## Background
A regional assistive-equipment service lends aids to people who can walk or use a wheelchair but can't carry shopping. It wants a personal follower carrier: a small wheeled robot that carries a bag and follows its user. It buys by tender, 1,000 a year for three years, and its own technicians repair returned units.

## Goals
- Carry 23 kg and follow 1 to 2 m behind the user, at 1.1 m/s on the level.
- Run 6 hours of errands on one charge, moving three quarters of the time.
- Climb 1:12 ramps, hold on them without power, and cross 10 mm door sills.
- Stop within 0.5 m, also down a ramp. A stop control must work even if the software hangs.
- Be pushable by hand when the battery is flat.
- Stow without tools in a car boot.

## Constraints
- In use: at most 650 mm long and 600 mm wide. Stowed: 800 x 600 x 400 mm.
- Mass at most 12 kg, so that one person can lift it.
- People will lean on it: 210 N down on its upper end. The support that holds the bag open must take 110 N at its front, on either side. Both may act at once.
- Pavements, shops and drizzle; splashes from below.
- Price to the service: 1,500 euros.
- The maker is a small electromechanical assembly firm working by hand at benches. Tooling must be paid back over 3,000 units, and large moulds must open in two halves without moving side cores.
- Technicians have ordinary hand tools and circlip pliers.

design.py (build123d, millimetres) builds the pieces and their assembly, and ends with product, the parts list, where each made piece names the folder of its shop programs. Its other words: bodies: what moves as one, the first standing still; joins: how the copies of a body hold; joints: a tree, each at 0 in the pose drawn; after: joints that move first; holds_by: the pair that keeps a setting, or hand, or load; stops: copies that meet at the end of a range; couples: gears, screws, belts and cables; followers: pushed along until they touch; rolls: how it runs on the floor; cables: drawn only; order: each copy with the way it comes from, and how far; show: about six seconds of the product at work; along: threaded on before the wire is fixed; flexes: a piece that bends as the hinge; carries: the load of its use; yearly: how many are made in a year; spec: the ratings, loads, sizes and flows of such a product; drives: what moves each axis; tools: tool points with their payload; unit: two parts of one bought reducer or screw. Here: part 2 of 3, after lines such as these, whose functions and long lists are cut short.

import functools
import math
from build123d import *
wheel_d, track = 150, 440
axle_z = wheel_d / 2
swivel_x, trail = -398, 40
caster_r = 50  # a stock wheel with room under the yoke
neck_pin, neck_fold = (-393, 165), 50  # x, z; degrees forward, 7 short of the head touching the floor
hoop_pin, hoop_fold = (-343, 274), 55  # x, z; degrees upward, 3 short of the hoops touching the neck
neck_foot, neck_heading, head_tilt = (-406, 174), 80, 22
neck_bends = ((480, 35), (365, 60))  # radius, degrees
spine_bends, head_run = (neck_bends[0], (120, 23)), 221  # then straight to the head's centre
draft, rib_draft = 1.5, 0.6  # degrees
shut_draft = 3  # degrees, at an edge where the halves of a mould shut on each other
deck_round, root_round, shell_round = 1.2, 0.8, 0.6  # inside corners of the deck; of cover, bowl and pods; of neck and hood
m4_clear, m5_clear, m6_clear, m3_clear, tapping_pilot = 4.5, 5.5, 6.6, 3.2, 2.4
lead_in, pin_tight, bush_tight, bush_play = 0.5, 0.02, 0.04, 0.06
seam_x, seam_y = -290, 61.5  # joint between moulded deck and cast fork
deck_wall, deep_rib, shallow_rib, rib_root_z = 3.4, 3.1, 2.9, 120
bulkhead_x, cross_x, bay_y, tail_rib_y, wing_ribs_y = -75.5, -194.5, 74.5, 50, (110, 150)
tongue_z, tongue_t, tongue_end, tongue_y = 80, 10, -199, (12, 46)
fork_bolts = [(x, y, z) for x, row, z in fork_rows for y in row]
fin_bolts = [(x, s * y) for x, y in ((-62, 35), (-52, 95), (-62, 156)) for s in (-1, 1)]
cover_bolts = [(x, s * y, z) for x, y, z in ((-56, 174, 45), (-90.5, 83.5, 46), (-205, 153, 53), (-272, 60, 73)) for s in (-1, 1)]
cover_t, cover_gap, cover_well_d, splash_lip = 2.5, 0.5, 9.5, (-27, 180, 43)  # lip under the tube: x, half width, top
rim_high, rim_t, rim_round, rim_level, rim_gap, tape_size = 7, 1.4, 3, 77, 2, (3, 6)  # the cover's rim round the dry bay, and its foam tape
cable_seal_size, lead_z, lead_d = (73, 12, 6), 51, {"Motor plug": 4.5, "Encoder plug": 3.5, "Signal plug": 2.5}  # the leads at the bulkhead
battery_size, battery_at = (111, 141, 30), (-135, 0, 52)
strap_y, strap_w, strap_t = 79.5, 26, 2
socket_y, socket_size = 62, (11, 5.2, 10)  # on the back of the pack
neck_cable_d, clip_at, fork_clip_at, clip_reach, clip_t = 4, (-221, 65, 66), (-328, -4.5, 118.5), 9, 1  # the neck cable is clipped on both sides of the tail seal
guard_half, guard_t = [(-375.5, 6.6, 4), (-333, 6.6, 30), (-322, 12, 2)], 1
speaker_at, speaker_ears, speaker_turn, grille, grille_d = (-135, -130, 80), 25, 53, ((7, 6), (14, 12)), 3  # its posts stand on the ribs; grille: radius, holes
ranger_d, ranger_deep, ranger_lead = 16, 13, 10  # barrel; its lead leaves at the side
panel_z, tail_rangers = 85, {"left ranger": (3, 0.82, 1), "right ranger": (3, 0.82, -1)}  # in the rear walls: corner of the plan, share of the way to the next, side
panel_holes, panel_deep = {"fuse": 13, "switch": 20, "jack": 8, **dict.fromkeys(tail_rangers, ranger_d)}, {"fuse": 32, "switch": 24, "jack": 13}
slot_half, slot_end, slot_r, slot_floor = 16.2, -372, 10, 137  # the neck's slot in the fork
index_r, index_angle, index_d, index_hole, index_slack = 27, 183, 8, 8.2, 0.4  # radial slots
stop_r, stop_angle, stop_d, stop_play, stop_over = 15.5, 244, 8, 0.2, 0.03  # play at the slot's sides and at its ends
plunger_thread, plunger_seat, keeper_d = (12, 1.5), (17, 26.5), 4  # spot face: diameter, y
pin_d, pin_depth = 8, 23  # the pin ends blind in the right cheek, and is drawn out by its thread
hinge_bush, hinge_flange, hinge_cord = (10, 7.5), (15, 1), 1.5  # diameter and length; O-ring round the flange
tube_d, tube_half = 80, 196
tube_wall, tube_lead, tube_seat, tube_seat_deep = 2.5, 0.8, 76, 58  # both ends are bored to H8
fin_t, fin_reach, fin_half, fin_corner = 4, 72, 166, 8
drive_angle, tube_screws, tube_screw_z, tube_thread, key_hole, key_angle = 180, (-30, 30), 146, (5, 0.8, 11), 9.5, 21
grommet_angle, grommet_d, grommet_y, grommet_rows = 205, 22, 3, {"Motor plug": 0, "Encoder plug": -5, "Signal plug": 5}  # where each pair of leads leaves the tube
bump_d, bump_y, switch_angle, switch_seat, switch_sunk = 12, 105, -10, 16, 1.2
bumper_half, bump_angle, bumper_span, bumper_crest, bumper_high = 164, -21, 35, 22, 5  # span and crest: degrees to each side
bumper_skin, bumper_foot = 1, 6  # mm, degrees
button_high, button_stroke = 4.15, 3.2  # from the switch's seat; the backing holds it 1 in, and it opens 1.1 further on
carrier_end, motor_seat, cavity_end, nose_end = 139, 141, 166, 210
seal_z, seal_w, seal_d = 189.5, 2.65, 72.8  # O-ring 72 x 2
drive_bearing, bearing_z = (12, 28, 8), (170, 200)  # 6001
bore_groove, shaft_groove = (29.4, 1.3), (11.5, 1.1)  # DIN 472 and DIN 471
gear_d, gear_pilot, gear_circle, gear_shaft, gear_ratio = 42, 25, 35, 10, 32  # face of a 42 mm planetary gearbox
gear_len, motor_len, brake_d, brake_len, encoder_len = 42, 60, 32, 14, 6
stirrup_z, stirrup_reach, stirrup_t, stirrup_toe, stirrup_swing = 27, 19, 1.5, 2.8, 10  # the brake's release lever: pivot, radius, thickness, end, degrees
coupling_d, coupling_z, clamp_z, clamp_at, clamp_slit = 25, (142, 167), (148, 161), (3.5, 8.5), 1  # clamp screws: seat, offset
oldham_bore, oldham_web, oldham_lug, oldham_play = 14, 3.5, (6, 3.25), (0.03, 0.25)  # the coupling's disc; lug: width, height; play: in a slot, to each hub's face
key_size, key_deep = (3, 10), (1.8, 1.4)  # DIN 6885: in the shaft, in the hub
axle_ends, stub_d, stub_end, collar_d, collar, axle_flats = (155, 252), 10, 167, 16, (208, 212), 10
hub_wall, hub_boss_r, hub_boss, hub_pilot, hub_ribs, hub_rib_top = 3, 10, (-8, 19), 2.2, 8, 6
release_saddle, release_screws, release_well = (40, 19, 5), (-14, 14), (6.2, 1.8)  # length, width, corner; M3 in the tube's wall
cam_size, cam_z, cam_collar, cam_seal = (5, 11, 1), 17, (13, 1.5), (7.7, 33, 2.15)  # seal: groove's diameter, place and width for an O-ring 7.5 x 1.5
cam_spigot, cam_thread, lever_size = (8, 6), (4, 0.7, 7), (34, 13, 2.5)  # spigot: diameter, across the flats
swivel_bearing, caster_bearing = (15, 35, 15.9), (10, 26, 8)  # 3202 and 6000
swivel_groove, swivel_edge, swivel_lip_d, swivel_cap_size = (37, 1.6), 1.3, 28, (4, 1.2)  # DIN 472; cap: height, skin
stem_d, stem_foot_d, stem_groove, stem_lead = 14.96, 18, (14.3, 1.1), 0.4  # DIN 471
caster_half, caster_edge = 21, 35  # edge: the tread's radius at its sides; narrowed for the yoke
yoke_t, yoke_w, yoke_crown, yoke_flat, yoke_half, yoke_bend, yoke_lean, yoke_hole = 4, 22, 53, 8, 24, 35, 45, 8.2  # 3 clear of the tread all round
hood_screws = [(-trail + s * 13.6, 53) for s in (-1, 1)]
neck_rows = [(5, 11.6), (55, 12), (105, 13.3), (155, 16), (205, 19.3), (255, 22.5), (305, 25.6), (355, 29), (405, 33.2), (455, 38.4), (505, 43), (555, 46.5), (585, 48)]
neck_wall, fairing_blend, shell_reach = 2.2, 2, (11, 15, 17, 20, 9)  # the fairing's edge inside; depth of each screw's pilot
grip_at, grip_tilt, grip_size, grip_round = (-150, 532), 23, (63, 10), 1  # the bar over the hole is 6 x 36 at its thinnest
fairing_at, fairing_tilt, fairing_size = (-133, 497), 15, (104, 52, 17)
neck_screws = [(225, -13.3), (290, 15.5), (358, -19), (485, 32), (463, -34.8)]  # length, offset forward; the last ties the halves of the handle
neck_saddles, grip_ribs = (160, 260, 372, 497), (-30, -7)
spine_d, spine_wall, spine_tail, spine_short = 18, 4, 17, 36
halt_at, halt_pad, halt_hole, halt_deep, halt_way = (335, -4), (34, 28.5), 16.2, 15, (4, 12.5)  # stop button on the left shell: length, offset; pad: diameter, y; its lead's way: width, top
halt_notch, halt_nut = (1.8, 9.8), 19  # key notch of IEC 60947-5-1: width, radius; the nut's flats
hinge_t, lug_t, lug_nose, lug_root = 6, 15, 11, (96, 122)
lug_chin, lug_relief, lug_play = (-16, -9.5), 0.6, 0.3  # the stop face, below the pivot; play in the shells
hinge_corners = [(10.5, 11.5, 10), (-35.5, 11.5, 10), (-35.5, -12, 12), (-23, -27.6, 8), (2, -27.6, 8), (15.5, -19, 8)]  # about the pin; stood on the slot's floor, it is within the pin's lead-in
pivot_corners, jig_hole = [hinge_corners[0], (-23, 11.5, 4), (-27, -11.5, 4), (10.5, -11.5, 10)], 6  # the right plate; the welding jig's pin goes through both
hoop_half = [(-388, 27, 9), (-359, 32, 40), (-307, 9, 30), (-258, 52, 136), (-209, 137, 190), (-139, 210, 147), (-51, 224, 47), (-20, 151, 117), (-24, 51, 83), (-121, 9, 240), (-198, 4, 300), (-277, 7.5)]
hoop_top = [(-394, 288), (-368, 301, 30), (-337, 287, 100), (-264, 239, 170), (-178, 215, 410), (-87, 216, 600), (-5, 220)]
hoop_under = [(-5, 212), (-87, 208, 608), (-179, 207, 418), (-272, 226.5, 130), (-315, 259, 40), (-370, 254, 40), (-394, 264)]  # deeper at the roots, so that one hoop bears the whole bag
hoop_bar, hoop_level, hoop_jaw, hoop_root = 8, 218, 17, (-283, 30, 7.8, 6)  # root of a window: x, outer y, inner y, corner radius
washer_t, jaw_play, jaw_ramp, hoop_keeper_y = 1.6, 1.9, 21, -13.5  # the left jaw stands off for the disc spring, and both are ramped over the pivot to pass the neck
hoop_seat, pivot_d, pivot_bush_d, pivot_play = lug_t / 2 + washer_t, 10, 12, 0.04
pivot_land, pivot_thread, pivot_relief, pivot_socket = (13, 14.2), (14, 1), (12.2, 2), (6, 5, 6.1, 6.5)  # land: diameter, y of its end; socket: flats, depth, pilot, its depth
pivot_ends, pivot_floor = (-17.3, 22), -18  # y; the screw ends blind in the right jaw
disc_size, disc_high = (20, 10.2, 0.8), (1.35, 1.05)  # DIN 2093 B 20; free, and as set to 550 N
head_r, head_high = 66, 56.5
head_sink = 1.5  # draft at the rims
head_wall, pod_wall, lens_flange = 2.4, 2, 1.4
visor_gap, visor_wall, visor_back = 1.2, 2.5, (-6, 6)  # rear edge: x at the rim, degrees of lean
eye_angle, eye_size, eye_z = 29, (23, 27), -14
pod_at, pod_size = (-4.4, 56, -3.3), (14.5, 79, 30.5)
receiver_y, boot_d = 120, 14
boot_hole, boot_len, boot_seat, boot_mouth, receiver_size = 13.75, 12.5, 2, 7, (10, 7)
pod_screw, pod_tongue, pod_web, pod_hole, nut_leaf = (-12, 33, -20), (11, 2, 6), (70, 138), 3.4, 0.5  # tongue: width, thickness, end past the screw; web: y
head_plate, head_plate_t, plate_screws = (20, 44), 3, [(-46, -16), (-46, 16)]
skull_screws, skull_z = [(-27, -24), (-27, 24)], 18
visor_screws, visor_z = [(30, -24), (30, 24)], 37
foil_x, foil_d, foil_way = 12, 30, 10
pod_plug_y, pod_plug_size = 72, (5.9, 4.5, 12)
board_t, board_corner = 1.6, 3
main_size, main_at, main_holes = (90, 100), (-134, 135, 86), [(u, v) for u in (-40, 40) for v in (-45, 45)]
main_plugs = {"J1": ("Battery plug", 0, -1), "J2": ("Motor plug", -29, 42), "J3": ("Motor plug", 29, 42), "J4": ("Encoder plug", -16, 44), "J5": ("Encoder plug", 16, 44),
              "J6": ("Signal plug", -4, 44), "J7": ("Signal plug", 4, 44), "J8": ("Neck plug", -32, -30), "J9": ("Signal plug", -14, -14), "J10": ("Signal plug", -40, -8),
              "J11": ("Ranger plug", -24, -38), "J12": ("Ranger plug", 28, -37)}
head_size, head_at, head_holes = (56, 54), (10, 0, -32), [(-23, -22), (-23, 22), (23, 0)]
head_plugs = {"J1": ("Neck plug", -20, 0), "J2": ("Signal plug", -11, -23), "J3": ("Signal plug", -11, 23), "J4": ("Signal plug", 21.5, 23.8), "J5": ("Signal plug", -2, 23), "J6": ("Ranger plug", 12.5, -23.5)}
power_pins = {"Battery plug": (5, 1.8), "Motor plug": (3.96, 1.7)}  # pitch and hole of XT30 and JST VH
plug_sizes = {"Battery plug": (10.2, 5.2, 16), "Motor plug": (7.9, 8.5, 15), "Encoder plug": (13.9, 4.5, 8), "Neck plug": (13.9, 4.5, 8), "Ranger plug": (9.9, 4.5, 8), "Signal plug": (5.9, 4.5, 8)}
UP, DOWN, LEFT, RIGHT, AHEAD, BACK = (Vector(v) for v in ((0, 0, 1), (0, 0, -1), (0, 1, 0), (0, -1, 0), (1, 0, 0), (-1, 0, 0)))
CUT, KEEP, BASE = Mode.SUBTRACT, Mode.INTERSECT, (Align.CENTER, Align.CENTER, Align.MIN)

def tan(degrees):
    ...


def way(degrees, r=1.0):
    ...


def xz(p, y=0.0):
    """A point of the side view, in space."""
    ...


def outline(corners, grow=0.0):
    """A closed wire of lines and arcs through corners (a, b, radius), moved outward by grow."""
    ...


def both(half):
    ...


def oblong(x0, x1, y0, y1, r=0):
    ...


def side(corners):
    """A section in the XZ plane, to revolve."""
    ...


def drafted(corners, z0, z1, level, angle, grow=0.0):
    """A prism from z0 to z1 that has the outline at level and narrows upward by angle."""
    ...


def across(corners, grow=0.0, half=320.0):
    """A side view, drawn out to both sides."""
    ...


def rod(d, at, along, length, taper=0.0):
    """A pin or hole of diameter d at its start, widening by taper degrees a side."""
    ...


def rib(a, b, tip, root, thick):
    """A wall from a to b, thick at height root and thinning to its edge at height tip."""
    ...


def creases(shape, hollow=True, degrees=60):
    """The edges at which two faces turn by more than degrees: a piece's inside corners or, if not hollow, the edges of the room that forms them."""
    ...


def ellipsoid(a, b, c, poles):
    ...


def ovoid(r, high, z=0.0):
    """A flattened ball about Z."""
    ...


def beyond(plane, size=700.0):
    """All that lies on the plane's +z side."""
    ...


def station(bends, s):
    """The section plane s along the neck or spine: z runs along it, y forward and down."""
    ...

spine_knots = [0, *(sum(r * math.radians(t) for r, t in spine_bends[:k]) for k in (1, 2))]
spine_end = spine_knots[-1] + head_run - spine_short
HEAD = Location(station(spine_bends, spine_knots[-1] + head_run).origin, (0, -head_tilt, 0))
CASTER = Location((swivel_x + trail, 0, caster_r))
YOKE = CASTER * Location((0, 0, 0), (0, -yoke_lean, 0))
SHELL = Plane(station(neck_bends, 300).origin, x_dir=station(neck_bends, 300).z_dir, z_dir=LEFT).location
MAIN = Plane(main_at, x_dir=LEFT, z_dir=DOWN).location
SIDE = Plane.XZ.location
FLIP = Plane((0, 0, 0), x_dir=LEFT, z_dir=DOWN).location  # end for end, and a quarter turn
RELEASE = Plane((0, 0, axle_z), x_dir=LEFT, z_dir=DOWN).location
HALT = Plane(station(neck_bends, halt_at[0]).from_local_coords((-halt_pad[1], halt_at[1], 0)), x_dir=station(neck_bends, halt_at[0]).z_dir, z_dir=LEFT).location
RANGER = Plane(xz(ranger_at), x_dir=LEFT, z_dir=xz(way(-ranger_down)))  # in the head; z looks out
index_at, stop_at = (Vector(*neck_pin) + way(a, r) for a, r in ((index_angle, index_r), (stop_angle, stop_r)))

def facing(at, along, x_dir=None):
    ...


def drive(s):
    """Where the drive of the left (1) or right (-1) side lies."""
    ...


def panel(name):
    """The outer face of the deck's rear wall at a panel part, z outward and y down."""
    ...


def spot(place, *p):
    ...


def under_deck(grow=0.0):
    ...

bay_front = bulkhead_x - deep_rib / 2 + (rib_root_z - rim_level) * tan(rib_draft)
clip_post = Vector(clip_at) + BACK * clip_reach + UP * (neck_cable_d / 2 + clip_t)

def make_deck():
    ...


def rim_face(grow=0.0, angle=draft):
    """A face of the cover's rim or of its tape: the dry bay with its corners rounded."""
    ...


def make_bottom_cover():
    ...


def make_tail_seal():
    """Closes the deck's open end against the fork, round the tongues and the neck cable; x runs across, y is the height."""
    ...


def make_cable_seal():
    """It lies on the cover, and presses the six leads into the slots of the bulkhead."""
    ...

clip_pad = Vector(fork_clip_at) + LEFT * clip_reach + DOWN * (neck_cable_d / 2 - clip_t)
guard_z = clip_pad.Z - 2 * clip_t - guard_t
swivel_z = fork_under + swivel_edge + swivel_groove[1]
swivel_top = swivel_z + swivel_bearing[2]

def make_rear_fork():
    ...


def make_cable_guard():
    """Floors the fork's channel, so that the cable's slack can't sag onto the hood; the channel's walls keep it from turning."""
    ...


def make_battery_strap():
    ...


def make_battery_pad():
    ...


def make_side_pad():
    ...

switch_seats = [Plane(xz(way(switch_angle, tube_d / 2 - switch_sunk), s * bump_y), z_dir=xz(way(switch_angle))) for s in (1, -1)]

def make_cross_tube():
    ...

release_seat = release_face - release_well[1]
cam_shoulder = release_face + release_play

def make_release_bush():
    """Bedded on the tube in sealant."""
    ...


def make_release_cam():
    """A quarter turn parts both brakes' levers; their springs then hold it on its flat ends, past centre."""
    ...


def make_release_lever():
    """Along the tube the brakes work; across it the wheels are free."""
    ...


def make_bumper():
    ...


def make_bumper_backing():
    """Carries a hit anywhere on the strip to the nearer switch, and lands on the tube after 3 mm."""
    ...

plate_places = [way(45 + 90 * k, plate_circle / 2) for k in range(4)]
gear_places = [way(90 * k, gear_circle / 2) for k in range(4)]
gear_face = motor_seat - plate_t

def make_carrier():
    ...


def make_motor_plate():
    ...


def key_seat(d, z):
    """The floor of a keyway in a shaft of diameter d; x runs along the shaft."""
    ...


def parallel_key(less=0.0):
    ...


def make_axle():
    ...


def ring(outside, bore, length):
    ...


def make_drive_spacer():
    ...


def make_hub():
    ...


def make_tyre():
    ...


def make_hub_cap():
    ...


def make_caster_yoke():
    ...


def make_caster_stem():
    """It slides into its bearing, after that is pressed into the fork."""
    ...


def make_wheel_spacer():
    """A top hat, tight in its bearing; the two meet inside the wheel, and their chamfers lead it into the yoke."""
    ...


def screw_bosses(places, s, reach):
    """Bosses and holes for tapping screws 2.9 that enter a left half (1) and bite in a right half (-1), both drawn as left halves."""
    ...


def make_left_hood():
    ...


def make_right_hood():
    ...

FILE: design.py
# ================================================================ neck
def spine_path():
    knots = [-spine_tail, *spine_knots, spine_end]
    at = lambda s: station(spine_bends, s).origin
    return Wire([Edge.make_three_point_arc(at(a), at((a + b) / 2), at(b)) if 0 < k < 3 else Edge.make_line(at(a), at(b)) for k, (a, b) in enumerate(zip(knots, knots[1:]))])


def make_spine():
    with BuildPart() as spine:
        with BuildSketch(station(spine_bends, -spine_tail)):
            Circle(spine_d / 2)
            Circle(spine_d / 2 - spine_wall, mode=CUT)
        sweep(path=spine_path())
    return spine.part


def stop_slot(grow=0.0):
    """Its ends stop the neck where the plunger drops into its holes."""
    short = math.degrees((stop_play - stop_over) / stop_r)
    with BuildSketch() as slot:
        SlotArc(Edge.make_circle(stop_r, start_angle=stop_angle + short, end_angle=stop_angle + neck_fold - short), stop_d + 2 * (stop_play + grow))
    return slot.sketch


def make_hinge_plate():
    """The left plate, drawn about the hinge pin as seen from the right; its slots lie clear of the welds."""
    with BuildPart() as plate:
        with BuildSketch():
            add(Face(outline(hinge_corners)))
            add(stop_slot(), mode=CUT)
            Circle(hinge_bush[0] / 2, mode=CUT)
            with PolarLocations(index_r, 2, index_angle, neck_fold, endpoint=True):
                SlotCenterToCenter(index_slack, index_hole, mode=CUT)
        extrude(amount=hinge_t)
    return plate.part


def make_pivot_plate():
    with BuildPart() as plate:
        with BuildSketch():
            add(Face(outline(pivot_corners)))
            Circle(hinge_bush[0] / 2, mode=CUT)
        extrude(amount=hinge_t)
    return plate.part


def lug_corners():
    """About the hoop's pin: the chin stops the hoops level, the brow stops them folded."""
    root = [station(spine_bends, s).from_local_coords((0, spine_d / 2, 0)) - xz(hoop_pin) for s in lug_root]
    brow = way(hoop_fold, lug_nose) + way(hoop_fold + 90, 11)
    nose = lug_nose - lug_relief
    return [(root[0].X, root[0].Z), (lug_nose, lug_chin[0], 1), (lug_nose, lug_chin[1]), (nose, lug_chin[1] + 2), (nose, lug_nose * tan(hoop_fold / 2), nose), (brow.X, brow.Y, 2), (root[1].X, root[1].Z)]


def lug_room(play):
    """What the left shell leaves free for the lug, and behind its root for its welds; it widens toward the parting."""
    low, *nose, high = lug_corners()
    low, high = (Vector(a) + (Vector(a) - Vector(b[:2])).normalized() * 4 for a, b in ((low, nose[0]), (high, nose[-1])))
    half = lug_t / 2 + play
    return Location(xz(hoop_pin)) * SIDE * drafted([(low.X, low.Y), *nose, (high.X, high.Y)], -half, 1, -half, -shut_draft, play)


def make_hoop_lug():
    with BuildPart() as lug:
        with BuildSketch():
            add(Face(outline(lug_corners())))
            Circle(pivot_bush_d / 2, mode=CUT)
        extrude(amount=lug_t)
    return lug.part


def make_head_plate():
    with BuildPart() as plate:
        with BuildSketch():
            RectangleRounded(*head_plate, 4)
            with Locations([(0, y) for _, y in plate_screws]):
                Circle(2, mode=CUT)
        extrude(amount=head_plate_t)
    return plate.part


GRIP = Location(xz(grip_at), (0, -grip_tilt, 0))


def grip_hole(grow=0.0):
    rings = [Wire([Edge.make_ellipse(*(v + grow + y * tan(1) for v in grip_size), Plane((0, y, 0), x_dir=AHEAD, z_dir=LEFT))]) for y in (-4, 70)]
    return GRIP * Solid.make_loft(rings, ruled=True)


@functools.cache
def neck_body(grow=0.0):
    """The left half of neck and fairing; each section is centred just past the parting, for draft."""
    rows = [(neck_rows[0][0] - 2 * (grow < 0), neck_rows[0][1]), *neck_rows[1:]]
    rings = [Wire.make_circle(r + grow, Plane(p.origin + RIGHT * r / 45, p.x_dir, p.z_dir)) for s, r in rows for p in [station(neck_bends, s)]]
    fairing = ellipsoid(*(v + grow for v in fairing_size), Plane((0, 0, 0), x_dir=RIGHT, z_dir=AHEAD)).moved(Location(xz(fairing_at, -3), (0, -fairing_tilt, 0)))
    return Solid.make_loft(rings) + fairing


neck_places = [(p.X, p.Z) for s, o in neck_screws for p in [station(neck_bends, s).from_local_coords((0, o, 0))]]


def halt_boss(grow=0.0):
    """The flat pad of the stop button; its pocket takes a 19 mm socket."""
    return HALT * rod(halt_pad[0] + 2 * grow, (0, 0, grow), DOWN, 16, draft)


def halt_key(play=0.0):
    """The notch for the switch's lug."""
    return across(oblong(0, halt_notch[1] - play, play * 4 - neck_wall, 0), half=(halt_notch[0] - play) / 2)


def halt_lead_way():
    """In the head's axes: along the top of the spine, through saddles and skull."""
    return drafted(oblong(-head_run, -50, -halt_way[0] / 2, halt_way[0] / 2), 1, halt_way[1], halt_way[1], 2)


@functools.cache
def neck_skin():
    """The outside that both shells share."""
    with BuildPart() as skin:
        add(neck_body())
        add(beyond(Plane.XZ), mode=CUT)
        fillet(creases(skin.part, degrees=10), neck_wall / 2)  # the fairing's root
        add(grip_hole(), mode=CUT)
        fillet(skin.edges().sort_by_distance(spot(GRIP, 0, 22, grip_size[1]))[0], grip_round)
        add(HEAD * ovoid(head_r + 0.3, head_high + 0.2), mode=CUT)
    return skin.part


@functools.cache
def neck_room():
    """The hollow that both shells share, round the spine's saddles and the handle's ribs."""
    with BuildPart() as saddles:
        for at in neck_saddles:
            p = station(neck_bends, at)
            add(facing(p.origin, LEFT, p.y_dir) * rib((-50, 0), (50, 0), -5, 60, 2.4))
        add(Solid.sweep(Face(Wire.make_circle(spine_d / 2 + 0.03, station(spine_bends, -spine_tail))), spine_path()), mode=CUT)
        add(HEAD * halt_lead_way(), mode=CUT)
    with BuildPart() as room:
        add(neck_body(-neck_wall))
        add(beyond(Plane.XZ.offset(1)), mode=CUT)
        fillet(creases(room.part, degrees=10), fairing_blend)
        add([grip_hole(neck_wall), *(GRIP * facing((u, 0, 16), LEFT, UP) * rib((-12, 0), (12, 0), -5, 30, 2.2) for u in grip_ribs), *saddles.solids()], mode=CUT)
        fillet([e for e in creases(room.part, False, 40) if (e @ 0.5).Y > 0 and e.length > 3 and neck_foot[0] + 20 < (e @ 0.5).X < HEAD.position.X], shell_round)
    return room.part


def neck_shell(s):
    bosses, holes = screw_bosses(neck_places, s, shell_reach)
    with BuildPart() as room:
        add(neck_room())
        if s > 0:
            pocket = halt_boss(-neck_wall)
            add(pocket.fillet(shell_round, pocket.faces().sort_by(Axis.Y)[-1].edges()))
        add(bosses, mode=CUT)
    with BuildPart() as shell:
        add(neck_skin())
        if s > 0:
            add(halt_boss())
            fillet(creases(shell.part), neck_wall / 2)
        add(room.part, mode=CUT)
        add([rod(4.9, xz(p, -0.9), LEFT, 1.5) for p in neck_places if s < 0])
        add([*holes, lug_room(lug_play), *([HALT * rod(halt_hole, (0, 0, 1), DOWN, 5), HALT * halt_key()] if s > 0 else [])], mode=CUT)
    with BuildPart() as laid:
        add(SHELL.inverse() * shell.part)
        if s < 0:
            mirror(about=Plane.XY, mode=Mode.REPLACE)
    return laid.part


def make_left_neck_shell():
    return neck_shell(1)


def make_right_neck_shell():
    return neck_shell(-1)


# ================================================================ hoop frame
def hoop_plan():
    """The frame from above, with its two windows and the jaw round the neck."""
    x, (root, outer, inner, corner) = hoop_pin[0], hoop_root
    window = [(root, outer, hoop_bar + corner), *hoop_half[3:-1], (root, inner, hoop_bar + corner)]
    jaw = both([(-400, hoop_jaw), (x - 16, hoop_jaw, 4), (x - 11.5, hoop_seat, 3), (x + lug_nose + 0.03, hoop_seat, 1)])
    with BuildPart() as plan:
        add(drafted(both(hoop_half), 200, 305, hoop_level, rib_draft))
        for s in (-1, 1):
            add(drafted([(u, s * y, *r) for u, y, *r in window], 200, 305, hoop_level, -rib_draft, -hoop_bar), mode=CUT)
        with BuildSketch(Plane.XY.offset(245)):
            add(Face(outline([(u, y + jaw_play * (y == hoop_seat), *r) for u, y, *r in jaw])))
        extrude(amount=60, mode=CUT)
    return plan.part


def under_hoop():
    return across([*hoop_under, (-442, 284), (-442, 150), (60, 150), (60, 212)])


def hoop_casting():
    with BuildPart() as frame:
        add(hoop_plan())
        add(across([*hoop_top, (20, 220), (20, 190), (-410, 190), (-410, 288)]), mode=KEEP)
        add([under_hoop(), Location(xz(hoop_pin)) * across([(-25, jaw_ramp - 25), (0, jaw_ramp), (0, 40), (-25, 40)], half=hoop_jaw)], mode=CUT)
    return frame.part


def make_hoop_frame():
    """Both jaws are reamed in line for the pivot screw, and the left one is tapped; a set screw from below locks it."""
    with BuildPart() as frame:
        add(hoop_casting())
        add([rod(d, xz(hoop_pin, y), LEFT, 50) for d, y in ((pivot_d, pivot_floor), (pivot_land[0], 0), (pivot_thread[0], pivot_land[1]))], mode=CUT)
        add(rod(keeper_d, xz(hoop_pin, hoop_keeper_y), DOWN, 25), mode=CUT)
    return frame.part


pivot_shoulder, pivot_thread_start = hoop_seat + disc_high[1], pivot_land[1] + pivot_relief[1]


def make_hoop_screw():
    """A plain shank in the lug's bush and the right jaw, a land in the left one; its shoulder sets the disc spring, which holds the hoops with 1.5 N m against their 0.75."""
    (tip, end), (flats, deep, pilot, pilot_deep), c = pivot_ends, pivot_socket, lead_in
    r, land, relief, screwed = (pivot_d - pivot_play) / 2, (pivot_land[0] - pivot_play) / 2, pivot_relief[0] / 2, pivot_thread[0] / 2
    with BuildPart() as part:
        revolve(side([(0, tip), (r - c, tip), (r, tip + c), (r, pivot_shoulder), (land, pivot_shoulder), (land, pivot_land[1]), (relief, pivot_land[1]), (relief, pivot_thread_start),
                      (screwed, pivot_thread_start), (screwed, end - c), (screwed - c, end), (pilot / 2, end), (pilot / 2, end - pilot_deep), (0, end - pilot_deep - pilot / 2 / tan(59))]), Axis.Z)
        with BuildSketch(Plane.XY.offset(end)):
            RegularPolygon(flats / 2, 6, major_radius=False)
        extrude(amount=-deep, mode=CUT)
    return part.part


# ================================================================ head
def crown(s, grow=0.0):
    """The ball of the upper (1) or lower (-1) half; its centre lies past the rim, for draft."""
    return ovoid(head_r + grow, head_high + head_sink + grow, -s * head_sink)


def eye(grow=0.0, top=5.0, taper=0.0):
    """The U of an eye, drawn out along +x."""
    rings = []
    for x in (25, 75):
        g = grow - (x - 55) * tan(taper)
        a, b, z = eye_size[0] + g, eye_size[1] + g, top - (x - 55) * tan(taper)
        arc = Edge.make_ellipse(a, b, Plane((x, 0, eye_z), x_dir=LEFT, z_dir=AHEAD), start_angle=182, end_angle=358)
        corners = [arc @ 1, Vector(x, a + 0.4, z), Vector(x, -a - 0.4, z), arc @ 0]
        rings.append(Wire([arc, *(Edge.make_line(p, q) for p, q in zip(corners, corners[1:]))]))
    return Solid.make_loft(rings, ruled=True)


pod_seats = [Vector(pod_screw[0], s * pod_screw[1], pod_screw[2] - nut_leaf - 2) for s in (1, -1)]


def bowl_wells(grow=0.0):
    # the pod screws' wells nick the head's lower edge
    return [*(rod(7.4 + 2 * grow, (x, y, skull_z - 2.5 + grow), DOWN, 80, rib_draft) for x, y in skull_screws), *(rod(6.2 + 2 * grow, p + UP * grow, DOWN, 40, rib_draft) for p in pod_seats)]


def bowl_notches():
    """Ways for the spine, and for each pod's tongue and lead."""
    x, _, z = pod_screw
    half = pod_tongue[0] / 2 + 0.3
    return [rod(spine_d + 0.9, (-50, 0, 0.3), BACK, 30), *(drafted(oblong(x - half, x + half, s * 55, s * 75), z - nut_leaf - 0.3, 2, z, -shut_draft) for s in (-1, 1))]


def skull_wells(grow=0.0):
    return [rod(6.6 + 2 * grow, (x, y, visor_z - grow), UP, 30, 1) for x, y in visor_screws]


head_plate_z = -spine_d / 2 - head_plate_t

def bowl_moulding():
    posts = [*((Vector(x, y, head_plate_z), 3.5) for x, y in plate_screws), *((Vector(head_at) + Vector(u, v), 2.9) for u, v in head_holes)]
    x, y, z = pod_screw
    floor = lambda p: head_sink - (head_high + head_sink - head_wall) * math.sqrt(1 - ((math.hypot(p.X, p.Y) + 1.5) / (head_r - head_wall)) ** 2)
    with BuildPart() as inside:
        add([*bowl_wells(2), *(rod(2 * d + 0.4, p, DOWN, 50, rib_draft) for p, d in posts)])
        add([rib(*plate_screws, head_plate_z - 1, -50, 2.2), *(rib((x, s * y), (x, s * head_r), z - 1.5, -50, 2.2) for s in (-1, 1))])  # brace posts and wells
        add(beyond(RANGER.offset(-head_wall), 30))  # flat for the ranger's nut
        add(crown(-1, -1) + rod(110, (0, 0, -5), UP, 40), mode=KEEP)
    with BuildPart() as bowl:
        add(crown(-1))
        add([crown(-1, -head_wall), beyond(Plane.XY)], mode=CUT)
        add(bowl_notches(), mode=CUT)
        add([Rotation(0, 0, s * eye_angle) * eye() for s in (-1, 1)], mode=CUT)
        add(inside.part)
        fillet([e for e in creases(bowl.part, degrees=40) if e.center().X < 0 and e.center().Z < head_plate_z and e.length > 1.5 * head_wall], root_round)
        add([beyond(RANGER, 30), *bowl_wells(), *(rod(0.8 * d + 0.1, p, DOWN, p.Z - floor(p), -rib_draft) for p, d in posts)], mode=CUT)
        add([h for x, y in skull_screws for h in (rod(3.8, (x, y, skull_z), DOWN, 4), rod(7.3, (x, y, skull_z - 0.5), UP, 2))], mode=CUT)
        add([rod(pod_hole, p + DOWN, UP, 4) for p in pod_seats], mode=CUT)
    return bowl.part


def make_head_bowl():
    with BuildPart() as bowl:
        add(bowl_moulding())
        add(rod(ranger_d, RANGER.offset(1).origin, -RANGER.z_dir, head_wall + 2), mode=CUT)
    return bowl.part


def make_head_skull():
    with BuildPart() as room:
        add(crown(1, -head_wall))
        add([*skull_wells(2), *(rod(7.1, (x, y, skull_z - 0.5), UP, 40, rib_draft) for x, y in skull_screws)], mode=CUT)
    with BuildPart() as skull:
        add(crown(1))
        add([beyond(-Plane.XY), rod(spine_d + 0.9, (-50, 0, -0.3), BACK, 30), halt_lead_way()], mode=CUT)
        add(room.part, mode=CUT)
        add([*skull_wells(), *(rod(m3_clear, (x, y, visor_z + 1), DOWN, 4) for x, y in visor_screws), *(rod(2.9, (x, y, skull_z - 1), UP, 26, -rib_draft) for x, y in skull_screws)], mode=CUT)
        add(rod(foil_way, (foil_x, 0, 60), DOWN, 12, 2), mode=CUT)  # way for the touch lead
    return skull.part


visor_sector = [(visor_back[0], 0), (90, 0), (90, 80), (visor_back[0] - 80 * tan(visor_back[1]), 80)]


def make_visor():
    with BuildPart() as room:
        add(crown(1, visor_gap))
        add([rod(6.2, (x, y, visor_z), UP, 25, 1) for x, y in visor_screws], mode=CUT)
    with BuildPart() as visor:
        add(crown(1, visor_gap + visor_wall))
        add(across(visor_sector, half=100), mode=KEEP)
        add(room.part, mode=CUT)
        add([rod(2.5, (x, y, visor_z), UP, 9, -rib_draft) for x, y in visor_screws], mode=CUT)
    return visor.part


def make_eye_lens():
    with BuildPart() as flange:
        add(crown(-1, -head_wall - 0.05))
        add(eye(2.5, -0.6, 1), mode=KEEP)
    with BuildPart() as lens:
        add(crown(-1))
        add(eye(-0.35, -0.3, 1), mode=KEEP)
        add(flange.part)
        add(crown(-1, -head_wall - lens_flange), mode=CUT)
    return lens.part


POD = Location(pod_at, (0, head_tilt, 0))  # the pods stand upright, though the head looks up


def pod_body(grow=0.0):
    return POD * ellipsoid(*(v + grow for v in pod_size), Plane((0, 0, 0), x_dir=BACK, z_dir=LEFT))


def pod_root(play=0.15):
    """What the left pod leaves free for head and visor; the visor's notch widens toward the head."""
    visor_r = head_r + visor_gap + visor_wall
    notch = SIDE * drafted(visor_sector, -100, -40, -visor_r, -shut_draft, play)
    return [ovoid(head_r + play, head_high - 1.15 + play), crown(1, visor_gap + visor_wall + play) & notch, beyond(Plane.XZ.offset(-pod_at[1] + 6))]


def boot_place(s):
    """z points ahead, out of the pod."""
    p = spot(POD, boot_seat, receiver_y - pod_at[1], 0)
    return facing((p.X, s * p.Y, p.Z), xz(way(-head_tilt)), LEFT)


def pod_moulding():
    """The left pod, with a web that runs out as the tongue."""
    x, y, z = pod_screw
    wide, thick, past = pod_tongue
    near, far = (v - y for v in pod_web)
    level = facing((x, y, z + thick / 2), LEFT, AHEAD)
    with BuildPart() as web:
        add(level * rib((-20, 0), (20, 0), near, far, thick + 2 * far * tan(rib_draft)))
        add(pod_body(-pod_wall / 2), mode=KEEP)
    with BuildPart() as shell:
        add(pod_body())
        add([pod_body(-pod_wall), *pod_root()], mode=CUT)
        add(web.part)
        add(level * rib((1 - wide / 2, 0), (wide / 2 - 1, 0), -past, near + 2, thick + 2 * (near + 2) * tan(rib_draft)))
        corners = creases(shell.part, degrees=10)
        fillet([corners.sort_by(SortBy.LENGTH)[-1], *corners.sort_by_distance((x, pod_web[0], z))[:2]], root_round)  # over the web, and at the tongue's root
    return shell.part


def pod(s):
    with BuildPart() as shell:
        add(pod_moulding())
        add([rod(pod_hole, Vector(pod_screw) + DOWN * 2, UP, 6), boot_place(1) * rod(boot_hole, (0, 0, -1), UP, 20)], mode=CUT)
        if s < 0:
            mirror(about=Plane.XZ, mode=Mode.REPLACE)
    return shell.part


def make_left_pod():
    return pod(1)


def make_right_pod():
    return pod(-1)


def make_receiver_boot():
    r, bore = boot_d / 2, receiver_size[0] / 2 - 0.3  # stretched over the receiver
    with BuildPart() as boot:
        revolve(side([(bore, 0), (r - 0.5, 0), (r, 0.5), (r, boot_len, 3.4), (boot_mouth / 2, boot_len), (boot_mouth / 2, boot_len - 2), (bore - 1, receiver_size[1] + 2), (bore, receiver_size[1] + 2)]), Axis.Z)
    return boot.part


# ================================================================ boards
def board(size, holes, plugs):
    with BuildPart() as bare:
        with BuildSketch():
            RectangleRounded(*size, board_corner)
            with Locations(holes):
                Circle(m3_clear / 2, mode=CUT)
            for kind, u, v in (p for p in plugs.values() if p[0] in power_pins):
                with Locations((u, v)), GridLocations(power_pins[kind][0], 0, 2, 1):
                    Circle(power_pins[kind][1] / 2, mode=CUT)
        extrude(amount=board_t)
    return bare.part


def make_main_board():
    return board(main_size, main_holes, main_plugs)


def make_head_board():
    return board(head_size, head_holes, head_plugs)


# ================================================================ bought parts, to their catalogue sizes
def turned(*corners):
    with BuildPart() as part:
        revolve(side(corners), Axis.Z)
    return part.part


def screw(kind, d, length):
    """kind: a socket cap, button head, tapping or set screw."""
    r = d / 2
    across_head, high = {"cap": ({4: 7, 5: 8.5, 6: 10}.get(d), d), "button": (1.9 * d, 0.55 * d), "tapping": (1.9 * d, 0.83 * d), "set": (d, 0)}[kind]
    tip, h = (0.2 * r, 0.8 * d) if kind == "tapping" else (0.77 * r, 0.12 * d), across_head / 2
    head = {"cap": [(h, 0), (h, 0.9 * high), (0.9 * h, high)], "button": [(h, 0), (h, 0.15 * high), (0.9 * h, 0.4 * high), (0.4 * h, high)],
            "tapping": [(h, 0), (h, 0.55 * high), (0.66 * h, high)], "set": []}[kind]
    with BuildPart() as part:
        revolve(side([(0, -length), (tip[0], -length), (r, tip[1] - length), (r, 0), *head, (0, high)]), Axis.Z)
        with BuildSketch(Plane.XY.offset(high)):
            if kind == "tapping":
                Rectangle(0.9 * d, 0.2 * d)
                Rectangle(0.2 * d, 0.9 * d)
            else:
                RegularPolygon({"cap": 0.4, "button": 0.3, "set": 0.25}[kind] * d, 6, major_radius=False)
        extrude(amount=-0.4 * d, mode=CUT)
    return part.part


def flanged_screw():
    with BuildPart() as part:
        add([screw("button", 4, 6), rod(9.4, (0, 0, 0), UP, 0.6)])
    return part.part


def hexagon_bolt():
    with BuildPart() as bolt:
        with BuildSketch():
            RegularPolygon(13 / 2, 6, major_radius=False)
        extrude(amount=5.3)
        add(rod(8, (0, 0, 0), DOWN, 70))
    return bolt.part


def locknut(d, flats, high, total):
    with BuildPart() as nut:
        with BuildSketch():
            RegularPolygon(flats / 2, 6, major_radius=False)
        extrude(amount=high)
        Cylinder(0.45 * flats, total, align=BASE)
        Hole(d / 2)
    return nut.part


def dowel(d, length):
    """With an M5 hole to draw it out by; its thread is left out."""
    return turned((0, 0), (0.4 * d, 0), (d / 2, 0.1 * d), (d / 2, length - 0.1 * d), (0.4 * d, length), (2.1, length), (2.1, length - 12), (0, length - 12))


def flanged_bush():
    (d, length), (flange_d, thick), bore = hinge_bush, hinge_flange, (pin_d + bush_play) / 2
    r = (d + bush_tight) / 2
    return turned((bore, thick - length), (r - 0.3, thick - length), (r, thick + 0.6 - length), (r, 0), (flange_d / 2, 0), (flange_d / 2, thick), (bore + 0.6, thick), (bore, thick - 0.6))


def disc_spring():
    """At its free height; the screw's shoulder presses it 0.3 flatter."""
    (outside, bore, thick), high = disc_size, disc_high[0]
    return turned((outside / 2, 0), (outside / 2, thick), (bore / 2, high), (bore / 2, high - thick))


def clip_nut():
    """About its thread; it is pushed over the end of a pod's tongue."""
    _, thick, past = pod_tongue
    with BuildPart() as nut:
        add(across(oblong(-past - nut_leaf, 4, -nut_leaf, thick + nut_leaf), half=4.5))
        add(across(oblong(-past, 5, 0, thick)), mode=CUT)
        add(rod(4.4, (0, 0, thick), UP, 3))
        add([rod(3, (0, 0, 0), UP, 8), rod(pod_hole, (0, 0, 0), DOWN, 1)], mode=CUT)
    return nut.part


def cable_clip():
    """About the cable, which runs along y."""
    r = neck_cable_d / 2
    with BuildPart() as clip:
        add(rod(2 * (r + clip_t), (0, -4.5, 0), LEFT, 9))
        add(across(oblong(-clip_reach - 4, 0, r - clip_t, r + clip_t), half=4.5))
        add([rod(neck_cable_d, (0, -5, 0), LEFT, 10), rod(m4_clear, (-clip_reach, 0, 0), UP, 5)], mode=CUT)
    return clip.part


def insert(d, length):
    return turned((d / 2, 0), (d / 2 + 0.5, 0), (d / 2 + 0.5, -length), (d / 2, -length))


def bearing(bore, outside, width):
    """Inner ring, and outer ring with its balls and seals."""
    r, land = (bore + 0.32 * (outside - bore)) / 2, outside / 2 - 0.15 * (outside - bore)
    return ring(2 * r, bore, width), turned((r + 0.05, 0.3), (land, 0.3), (land, 0), (outside / 2, 0), (outside / 2, width), (land, width), (land, width - 0.3), (r + 0.05, width - 0.3))


def circlip(outside, bore, thick):
    with BuildPart() as clip:
        add(ring(outside, bore, thick))
        Box(outside, bore / 6, 3 * thick, align=(Align.MIN, Align.CENTER, Align.CENTER), mode=CUT)
    return clip.part


def o_ring(bore, cord):
    with BuildPart() as seal:
        Torus((bore + cord) / 2, cord / 2)
    return seal.part


gear_back, motor_back = gear_face - gear_len, gear_face - gear_len - motor_len
brake_back = motor_back - brake_len


def gearbox():
    with BuildPart() as case:
        revolve(side([(17, gear_back), (gear_d / 2, gear_back), (gear_d / 2, gear_face), (gear_pilot / 2, gear_face), (gear_pilot / 2, gear_face + 2), (gear_shaft / 2 + 0.03, gear_face + 2),
                      (gear_shaft / 2 + 0.03, gear_face - 14), (17, gear_face - 14)]), Axis.Z)
        add([rod(4, p + UP * gear_face, DOWN, 9) for p in gear_places], mode=CUT)
    return case.part


def gearbox_shaft():
    """The output shaft with the room of both planet stages."""
    with BuildPart() as shaft:
        revolve(side([(0, gear_back + 12), (4.5, gear_back + 12), (4.5, gear_back + 2), (16.5, gear_back + 2), (16.5, gear_face - 14.1), (gear_shaft / 2, gear_face - 14.1), (gear_shaft / 2, axle_ends[0] - 1), (0, axle_ends[0] - 1)]), Axis.Z)
        add(key_seat(gear_shaft, clamp_z[0]) * parallel_key(pin_tight), mode=CUT)
    return shaft.part


def motor():
    return turned((2.53, motor_back), (19, motor_back), (20, motor_back + 1), (20, gear_back), (2.53, gear_back), (2.53, gear_back - 5), (14.5, gear_back - 5), (14.5, motor_back + 6), (2.53, motor_back + 6))


def motor_rotor():
    """Encoder magnet, commutator, armature and sun pinion."""
    return turned((0, brake_back - 4), (7, brake_back - 4), (7, brake_back - 1), (2.5, brake_back - 1), (2.5, motor_back + 6.1), (5, motor_back + 6.1), (5, motor_back + 16), (14, motor_back + 16), (14, gear_back - 9),
                  (4, gear_back - 9), (4, gear_back - 5.1), (2.5, gear_back - 5.1), (2.5, gear_back + 2), (4, gear_back + 2), (4, gear_back + 11), (0, gear_back + 11))


def brake():
    """Coil, springs and both pressure plates; without current they clamp the disc."""
    with BuildPart() as case:
        revolve(side([(4, brake_back), (brake_d / 2, brake_back), (brake_d / 2, motor_back), (4, motor_back), (4, motor_back - 1.5), (13.5, motor_back - 1.5), (13.5, motor_back - 4), (4, motor_back - 4)]), Axis.Z)
        add([rod(3.06, out * (brake_d / 2 - 3.5) + UP * stirrup_z, out, 4) for out in (AHEAD, BACK)], mode=CUT)
    return case.part


def brake_lever():
    """The brake's hand release, a stirrup that lifts the pressure plate off the disc; x points down."""
    r, inner, outer = brake_d / 2 + 0.1, stirrup_reach, stirrup_reach + stirrup_t
    with BuildPart() as lever:
        with BuildSketch(Plane.XY.offset(stirrup_z)):
            add(Face(outline(both([(-3 + stirrup_t, r), (inner, r, 10)]), stirrup_t)))
            add(Face(outline(both([(-4, r), (inner, r, 10)]))), mode=CUT)
        extrude(amount=3, both=True)
        add(across([(inner, stirrup_z), (inner, stirrup_toe, 1), (inner + 4, stirrup_toe), (inner + 4, stirrup_toe + stirrup_t), (outer, stirrup_toe + stirrup_t), (outer, stirrup_z)], half=6))
        add([rod(3, out * (r - 3) + UP * stirrup_z, out, 4) for out in (LEFT, RIGHT)])
    return lever.part


def brake_disc():
    return turned((2.5, motor_back - 3.95), (13, motor_back - 3.95), (13, motor_back - 1.55), (2.5, motor_back - 1.55))


def encoder():
    return turned((0, brake_back - encoder_len), (13, brake_back - encoder_len), (13, brake_back), (8, brake_back), (8, brake_back - 4.5), (0, brake_back - 4.5))


coupling_middle = sum(coupling_z) / 2
clamp_seat = Vector(*clamp_at, clamp_z[1] - coupling_middle)


def coupling():
    """One hub of the Oldham coupling, about the coupling's middle and shut on its shaft; the clamp grips with 10 N m, and has a key besides."""
    face, end, r, (lug_w, lug_high) = oldham_web / 2 + oldham_play[1], coupling_z[1] - coupling_middle, coupling_d / 2, oldham_lug
    with BuildPart() as hub:
        revolve(side(oblong(gear_shaft / 2, r, face, end)), Axis.Z)
        with Locations((0, r, face)):
            Box(clamp_slit, coupling_d, end, align=BASE, mode=CUT)
        with Locations((0, 0, face)):  # the slot in which the disc slides
            Box(2 * coupling_d, lug_w + oldham_play[0], lug_high, align=BASE, mode=CUT)
        add(across(oblong(0, gear_shaft / 2 + key_deep[1], face, end), half=key_size[0] / 2), mode=CUT)
        add([rod(d, (x, clamp_seat.Y, clamp_seat.Z), AHEAD, coupling_d) for d, x in ((4, -r), (4.3, 0), (7.3, clamp_seat.X))], mode=CUT)
    return hub.part


def coupling_disc():
    """Its lugs slide in the hubs' slots, at right angles to each other, so that it passes torque alone; shaft ends and keys stand free in its bore."""
    lug_w, lug_high = oldham_lug
    with BuildPart() as lug:
        Box(2 * coupling_d, lug_w, oldham_web / 2 + lug_high, align=BASE)
        chamfer(lug.edges().filter_by(Axis.X).group_by(Axis.Z)[-1], lead_in)
    with BuildPart() as disc:
        Cylinder(coupling_d / 2, oldham_web)
        add([lug.part, FLIP * lug.part])
        Cylinder(coupling_d / 2, coupling_d, mode=KEEP)
        Hole(oldham_bore / 2)
    return disc.part


def caster_wheel():
    edge, seat, r = caster_edge, caster_half - caster_bearing[2], caster_bearing[1] / 2 - 0.04
    flank = [(edge - 3, caster_half), (edge - 5, 8), (r + 5, 8), (r + 4, caster_half), (r, caster_half), (r, seat), (r - 2, seat)]
    with BuildPart() as wheel:
        with BuildSketch(Plane.XZ):
            with BuildLine():
                ThreePointArc((edge, -caster_half), (caster_r, 0), (edge, caster_half))
                Polyline((edge, caster_half), *flank, *((a, -b) for a, b in flank[::-1]), (edge, -caster_half))
            make_face()
        revolve(axis=Axis.Z)
    return wheel.part


def grommet():
    """As it sits in the tube's wall, which runs along y; x points outward."""
    shell = lambda a, b: rod(2 * b, (0, -20, 0), LEFT, 40) - rod(2 * a, (0, -20, 0), LEFT, 40)
    r = tube_d / 2
    with BuildPart() as part:
        add(rod(grommet_d + 4, (0, 0, 0), AHEAD, 50) & shell(r - tube_wall - 1.5, r + 1.5))
        add(shell(r - tube_wall, r) - rod(grommet_d, (0, 0, 0), AHEAD, 50), mode=CUT)
        add([rod(lead_d[kind], (0, s * grommet_y, row), AHEAD, 50) for kind, row in grommet_rows.items() for s in (-1, 1)], mode=CUT)
    return part.part


def foam_tape():
    """As it lies round the cover's rim, from one end of the cable seal to the other; it is half as thick again as its gap."""
    with BuildPart() as tape:
        add(rim_face(tape_size[0]))
        add([rim_face(), under_deck(cover_t + rim_high - tape_size[1])], mode=CUT)
        add(under_deck(cover_t + rim_high), mode=KEEP)
        with Locations((bulkhead_x, main_at[1], lead_z)):
            Box(12, cable_seal_size[0], 30, mode=CUT)
    return tape.part


def vent_patch():
    with BuildPart() as patch:
        add(rod(40, (*speaker_at[:2], 30), UP, 20))
        add(under_deck(cover_t + 0.2), mode=KEEP)
        add(under_deck(cover_t), mode=CUT)
    return patch.part


def swivel_cap():
    r, (high, skin) = swivel_lip_d / 2 + 0.1, swivel_cap_size
    return turned((0, 0), (r, 0), (r, 0.6 - high), (r - 0.6, -high), (r - 2, -high), (r - 2, -skin), (0, -skin))


def spine_bush():
    r = spine_d / 2 - spine_wall
    return turned((r - 1.5, -6), (r - 0.3, -6), (r + 0.4, -4.5), (r + 0.4, 0), (r + 2.5, 0), (r + 2.5, 1), (r - 1, 1), (r - 1.5, 0.5))


def bumper_switch():
    catch = switch_sunk - tube_wall - 0.7
    return turned((0, -12), (5, -12), (5.5, -8), (bump_d / 2 + 0.4, catch), (bump_d / 2, catch), (bump_d / 2, 0), (7, 0), (7, 0.5), (5, 0.8), (3.05, 0.8), (3.05, -8), (0, -8))


def switch_button():
    return turned((0, -4), (3, -4), (3, button_high - 0.5), (2, button_high), (0, button_high))


def battery():
    with BuildPart() as pack:
        Box(*battery_size, align=BASE)
        fillet(pack.edges().filter_by(Axis.Y), 8)
    return pack.part


def speaker():
    with BuildPart() as part:
        revolve(side([(0, -1), (16, -4), (20, -4), (20, 0), (10, 4), (10, 9), (0, 9)]), Axis.Z)
        with BuildSketch(Plane.XY.offset(-1)):
            SlotCenterToCenter(2 * speaker_ears, 8)
            Circle(18, mode=CUT)
            with GridLocations(2 * speaker_ears, 0, 2, 1):
                Circle(3.2 / 2, mode=CUT)
        extrude(amount=1)
    return part.part


def panel_part(d, bezel, high, deep, barb=0.0):
    catch = [(d / 2, -deck_wall - 5), (d / 2 + barb, -deck_wall - 0.05), (d / 2, -deck_wall - 0.05)] if barb else []
    return turned((0, -deep), (d / 2 - 2, -deep), (d / 2 - 2, 6 - deep), (d / 2, 6 - deep), *catch, (d / 2, 0), (bezel / 2, 0), (bezel / 2, 2), (d / 2 - 1, 2), (d / 2 - 2, high), (0, high))


def charge_socket():
    return turned((0, -13), (3.25, -13), (3.25, -8), (4, -8), (4, 0), (5, 0), (5, 2), (2.85, 2), (2.85, -7), (1, -7), (1, 0), (0, 0))


def socket_cap():
    return turned((0, 4), (5.5, 4), (5.5, 2), (2.95, 2), (2.95, -2), (1.3, -2), (1.3, 0.5), (0, 0.5))


def ranger():
    return turned((0, -ranger_deep), (ranger_d / 2, -ranger_deep), (ranger_d / 2, 0), (9.5, 0), (9.5, 0.4), (8, 1), (0, 1))


def stop_switch():
    r = halt_hole / 2 - 0.1
    with BuildPart() as switch:
        add(halt_key(0.2))
        revolve(side([(0, -halt_deep), (r, -halt_deep), (r, 0), (10, 0), (10, 7), (0, 7)]), Axis.Z)
        add([rod(10.1, (0, 0, 0), UP, 8), rod(12.1, (0, 0, -6), UP, 8)], mode=CUT)
    return switch.part


def stop_mushroom():
    return turned((0, -1), (6, -1), (6, 2), (5, 2), (5, 11), (14.5, 11), (14.5, 18, 4), (0, 19))


def panel_nut(d, flats):
    with BuildPart() as nut:
        with BuildSketch():
            RegularPolygon(flats / 2, 6, major_radius=False)
            Circle(d / 2, mode=CUT)
        extrude(amount=2.5)
    return nut.part


def plug(wide, deep, high):
    """A keyed header with its plug pushed in."""
    with BuildPart() as part:
        Box(wide, deep, 0.7 * high, align=BASE)
        Box(wide - 1, deep - 1, high, align=BASE)
    return part.part


def touch_foil():
    with BuildPart() as foil:
        add(crown(1, 0.2))
        add(rod(foil_d, (foil_x, 0, 40), UP, 30), mode=KEEP)
        add(crown(1), mode=CUT)
    return foil.part


hinge_face = spine_d / 2 + hinge_t
plunger_face = hinge_face + 0.5
plunger_shank = plunger_seat[1] - plunger_face


def plunger():
    with BuildPart() as body:
        with BuildSketch(Plane.XY.offset(plunger_shank)):
            RegularPolygon(14 / 2, 6, major_radius=False)
        extrude(amount=16 - plunger_shank)
        Cylinder(plunger_thread[0] / 2, plunger_shank, align=BASE)
        add([rod(index_d + 0.04, (0, 0, 0), UP, 12), rod(4.04, (0, 0, 0), UP, 16)], mode=CUT)
    return body.part


def plunger_pin():
    return turned((0, -6.4), (index_d / 2 - 0.6, -6.4), (index_d / 2, -5), (index_d / 2, 4), (2, 4), (2, 16), (5.5, 16), (5.5, 21), (8, 23), (8, 26), (0, 26))


# ================================================================ places
def at_z(z, turn=0):
    return Location((0, 0, z), (0, 0, turn))


def plug_places(name):
    return [*(MAIN * Location((u, v, board_t)) for kind, u, v in main_plugs.values() if kind == name),
            *(HEAD * Location(Vector(head_at) + Vector(u, v, board_t), (0, 0, 90 * (v == 0))) for kind, u, v in head_plugs.values() if kind == name)]


drives = [drive(1), drive(-1)]
wheels = [d * at_z(track / 2) for d in drives]
coupling_hubs = [d * at_z(coupling_middle) * way_round for d in drives for way_round in (FLIP, Location())]  # on the gearbox's shaft, on the axle
yoke_face = yoke_half + yoke_t
switches = [Plane(p.origin + UP * axle_z, z_dir=p.z_dir) for p in switch_seats]
lower_skirt = xz(way(bump_angle - bumper_span + bumper_foot + 2, tube_d / 2 + 1.4)) + UP * axle_z
socket_at = Vector(battery_at) + (-battery_size[0] / 2, socket_y, battery_size[2] / 2)
ranger_places = [(HEAD * RANGER.location, head_wall), *((panel(name).location, deck_wall) for name in tail_rangers)]
side_pads = [facing(Vector(battery_at) + out * size / 2 + UP * battery_size[2] / 2, out, UP) for out, size in zip((AHEAD, LEFT, BACK, RIGHT), 2 * battery_size[:2])]
pod_plugs = [HEAD * facing((pod_screw[0], s * pod_plug_y, pod_screw[2] + pod_tongue[1] + (pod_plug_y - pod_screw[1]) * tan(rib_draft) + pod_plug_size[1] / 2), LEFT * s + UP * tan(rib_draft), AHEAD) for s in (1, -1)]

if __name__ == "__main__":
    drive_inner, drive_outer = bearing(*drive_bearing)
    swivel_inner, swivel_outer = bearing(*swivel_bearing)
    caster_inner, caster_outer = bearing(*caster_bearing)
    carrier, axle, hub, tyre, cap, lens, boot = make_carrier(), make_axle(), make_hub(), make_tyre(), make_hub_cap(), make_eye_lens(), make_receiver_boot()
    tapping = screw("tapping", 2.9, 9.5)
    assembly = Compound(children=[
        make_deck(),  # Deck-1
        make_bottom_cover(),  # Bottom cover-1
        foam_tape(),  # Cover tape-1
        vent_patch(),  # Speaker membrane-1
        facing((bay_front - rim_gap, main_at[1], lead_z), AHEAD, RIGHT) * make_cable_seal(),  # Cable seal-1
        facing((seam_x - 0.2, 0, 0), AHEAD, LEFT) * make_tail_seal(),  # Tail seal-1
        make_rear_fork(),  # Rear fork-1
        Location((0, 0, axle_z)) * make_cross_tube(),  # Cross tube-1
        facing((0, 0, axle_z), LEFT, xz(way(bump_angle))) * make_bumper(),  # Bumper-1
        facing((0, 0, axle_z), LEFT, xz(way(bump_angle))) * make_bumper_backing(),  # Bumper backing-1
        *[p.location * bumper_switch() for p in switches],  # Bumper switch
        *[p.location * switch_button() for p in switches],  # Switch button
        Location((0, 0, axle_z), (0, -grommet_angle, 0)) * grommet(),  # Grommet-1
        *[d * carrier for d in drives],  # Carrier
        *[d * at_z(seal_z + seal_w / 2) * o_ring(72, 2) for d in drives],  # O-ring
        *[d * at_z(z) * drive_outer for d in drives for z in bearing_z],  # Drive bearing outer ring
        *[d * at_z(z) * drive_inner for d in drives for z in bearing_z],  # Drive bearing inner ring
        *[d * at_z(bearing_z[0] + drive_bearing[2]) * make_drive_spacer() for d in drives],  # Drive spacer
        *[d * at_z(bearing_z[0] - 1.2) * circlip(bore_groove[0], 24.4, 1.2) for d in drives],  # Bore circlip
        *[d * axle for d in drives],  # Axle
        *[d * at_z(bearing_z[0] - 1) * circlip(15, shaft_groove[0], 1) for d in drives],  # Axle circlip
        *[d * gearbox() for d in drives],  # Gearbox
        *[d * at_z(0, 90) * gearbox_shaft() for d in drives],  # Gearbox shaft
        *[d * motor() for d in drives],  # Motor
        *[d * motor_rotor() for d in drives],  # Motor rotor
        *[d * brake() for d in drives],  # Brake
        *[d * brake_disc() for d in drives],  # Brake disc
        *[facing((0, 0, axle_z), out, DOWN) * brake_lever() for out in (LEFT, RIGHT)],  # Brake lever
        *[d * encoder() for d in drives],  # Encoder
        RELEASE * make_release_bush(),  # Release bush-1
        *[RELEASE * Location((x, 0, release_seat)) * screw("button", 3, 5) for x in release_screws],  # Bush screw
        RELEASE * make_release_cam(),  # Release cam-1
        RELEASE * at_z(cam_seal[1] + cam_seal[2] / 2) * o_ring(7.5, 1.5),  # Release seal-1
        RELEASE * at_z(cam_shoulder) * make_release_lever(),  # Release lever-1
        RELEASE * at_z(cam_shoulder + lever_size[2]) * flanged_screw(),  # Lever screw-1
        *[d * at_z(gear_face) * make_motor_plate() for d in drives],  # Motor plate
        *[d * Location(p + UP * motor_seat) * screw("button", 4, 10) for d in drives for p in gear_places],  # Gearbox screw
        *[d * facing(p + UP * gear_face, DOWN) * screw("cap", 4, 10) for d in drives for p in plate_places],  # Plate screw
        *[p * coupling() for p in coupling_hubs],  # Coupling
        *[d * at_z(coupling_middle) * coupling_disc() for d in drives],  # Coupling disc
        *[p * facing(clamp_seat, AHEAD) * screw("cap", 4, 10) for p in coupling_hubs],  # Clamp screw
        *[p * key_seat(size, clamp_seat.Z).location * parallel_key() for p, size in zip(coupling_hubs, 2 * (gear_shaft, stub_d))],  # Key
        *[d * facing(way(a, tube_d / 2) + UP * tube_screw_z, way(a)) * screw("button", 5, 12) for d in drives for a in tube_screws],  # Tube screw
        *[w * hub for w in wheels],  # Hub
        *[w * tyre for w in wheels],  # Tyre

        *[w * at_z(hub_boss[1]) * ring(16, 8.4, washer_t) for w in wheels],  # Wheel washer
        *[w * at_z(hub_boss[1] + washer_t) * locknut(8, 13, 6.8, 9.2) for w in wheels],  # Wheel nut
        *[w * cap for w in wheels],  # Hub cap
        *[facing((x, y, axle_z + fin_t / 2), DOWN) * insert(5, 9) for x, y in fin_bolts],  # Insert M5
        *[facing((battery_at[0], s * strap_y, battery_at[2]), DOWN) * insert(5, 9) for s in (-1, 1)],  # Insert M5
        *[facing((x, y, z + tongue_t), DOWN) * insert(6, 12) for x, y, z in fork_bolts],  # Insert M6
        *[facing(p, DOWN) * insert(4, 8) for p in (*cover_bolts, clip_post)],  # Insert M4
        *[facing((x, y, axle_z - fin_t / 2), DOWN) * screw("cap", 5, 12) for x, y in fin_bolts],  # Fin screw
        *[facing(p, DOWN) * screw("cap", 6, 20) for p in fork_bolts],  # Fork screw
        *[facing((x, y, z - cover_t), DOWN) * screw("button", 4, 10) for x, y, z in cover_bolts],  # Cover screw
        Location(battery_at) * battery(),  # Battery-1
        facing(socket_at, BACK, LEFT) * plug(*socket_size),  # Battery socket-1
        *[p * cable_clip() for p in (Location(clip_at), facing(fork_clip_at, DOWN, RIGHT))],  # Cable clip
        at_z(guard_z) * make_cable_guard(),  # Cable guard-1
        *[facing(p + DOWN * (2 * clip_t + more), DOWN) * screw("button", 4, 10) for p, more in ((clip_post, 0), (clip_pad, guard_t))],  # Clip screw
        Location(Vector(battery_at) + UP * battery_size[2]) * make_battery_pad(),  # Battery pad-1
        *[p * make_side_pad() for p in side_pads],  # Side pad
        Location(Vector(battery_at) + DOWN * strap_t) * make_battery_strap(),  # Battery strap-1
        *[facing((battery_at[0], s * strap_y, battery_at[2] - strap_t), DOWN) * screw("button", 5, 10) for s in (-1, 1)],  # Strap screw
        MAIN * make_main_board(),  # Main board-1
        *[MAIN * Location((u, v, board_t)) * tapping for u, v in main_holes],  # Board screw
        Location(speaker_at, (0, 0, speaker_turn)) * speaker(),  # Speaker-1
        *[facing(Vector(speaker_at) + way(speaker_turn, s * speaker_ears) + DOWN, DOWN) * tapping for s in (-1, 1)],  # Speaker screw
        panel("switch").location * panel_part(panel_holes["switch"], 23, 5, panel_deep["switch"], 0.5),  # Main switch-1
        panel("fuse").location * panel_part(panel_holes["fuse"], 16, 7, panel_deep["fuse"]),  # Fuse holder-1
        panel("fuse").location * at_z(-deck_wall - 2.5) * panel_nut(panel_holes["fuse"], 16),  # Fuse nut-1
        panel("jack").location * charge_socket(),  # Charge socket-1
        panel("jack").location * socket_cap(),  # Socket cap-1
        panel("jack").location * at_z(-deck_wall - 2.5) * panel_nut(panel_holes["jack"], 11),  # Socket nut-1
        *[p * plug(*plug_sizes["Battery plug"]) for p in plug_places("Battery plug")],  # Battery plug
        *[p * plug(*plug_sizes["Motor plug"]) for p in plug_places("Motor plug")],  # Motor plug
        *[p * plug(*plug_sizes["Encoder plug"]) for p in plug_places("Encoder plug")],  # Encoder plug
        *[p * plug(*plug_sizes["Neck plug"]) for p in plug_places("Neck plug")],  # Neck plug
        *[p * plug(*plug_sizes["Ranger plug"]) for p in plug_places("Ranger plug")],  # Ranger plug
        *[p * plug(*plug_sizes["Signal plug"]) for p in plug_places("Signal plug")],  # Signal plug
        YOKE * make_caster_yoke(),  # Caster yoke-1
        Location((swivel_x, 0, 0)) * make_caster_stem(),  # Caster stem-1
        Location((swivel_x, 0, swivel_z)) * swivel_outer,  # Swivel bearing outer ring-1
        Location((swivel_x, 0, swivel_z)) * swivel_inner,  # Swivel bearing inner ring-1
        Location((swivel_x, 0, swivel_z - 1.5)) * circlip(swivel_groove[0], 30.2, 1.5),  # Swivel circlip-1
        Location((swivel_x, 0, swivel_top)) * circlip(18.7, stem_groove[0], 1),  # Stem circlip-1
        Location((swivel_x, 0, slot_floor)) * swivel_cap(),  # Swivel cap-1
        CASTER * SIDE * caster_wheel(),  # Caster wheel-1
        *[CASTER * facing((0, s * (caster_half - caster_bearing[2]), 0), LEFT * s) * caster_outer for s in (1, -1)],  # Caster bearing outer ring
        *[CASTER * facing((0, s * (caster_half - caster_bearing[2]), 0), LEFT * s) * caster_inner for s in (1, -1)],  # Caster bearing inner ring
        *[CASTER * facing((0, 0, 0), LEFT * s) * make_wheel_spacer() for s in (1, -1)],  # Wheel spacer
        CASTER * facing((0, yoke_face, 0), LEFT) * hexagon_bolt(),  # Caster bolt-1
        CASTER * facing((0, -yoke_face, 0), RIGHT) * locknut(8, 13, 6.8, 9.2),  # Caster nut-1
        CASTER * make_left_hood(),  # Left hood-1
        CASTER * make_right_hood(),  # Right hood-1
        *[CASTER * facing(xz(p, 3), LEFT) * tapping for p in hood_screws],  # Hood screw
        make_spine(),  # Spine-1
        *[facing(p.origin, p.z_dir * s) * spine_bush() for at, s in ((-spine_tail, -1), (spine_end, 1)) for p in [station(spine_bends, at)]],  # Spine bush
        Location(xz(neck_pin, hinge_face)) * SIDE * make_hinge_plate(),  # Hinge plate-1
        Location(xz(neck_pin, -spine_d / 2)) * SIDE * make_pivot_plate(),  # Pivot plate-1
        *[facing(xz(neck_pin, s * hinge_face), LEFT * s) * flanged_bush() for s in (1, -1)],  # Hinge bush
        *[facing(xz(neck_pin, s * (hinge_face + slot_half) / 2), LEFT) * o_ring(hinge_flange[0], hinge_cord) for s in (1, -1)],  # Hinge seal
        facing(xz(neck_pin, -pin_depth), LEFT) * dowel(pin_d, 50),  # Hinge pin-1
        facing(xz(stop_at, spine_d / 2 + 0.5), LEFT) * dowel(stop_d, 20),  # Stop pin-1
        facing(xz(index_at, plunger_face), LEFT) * plunger(),  # Plunger-1
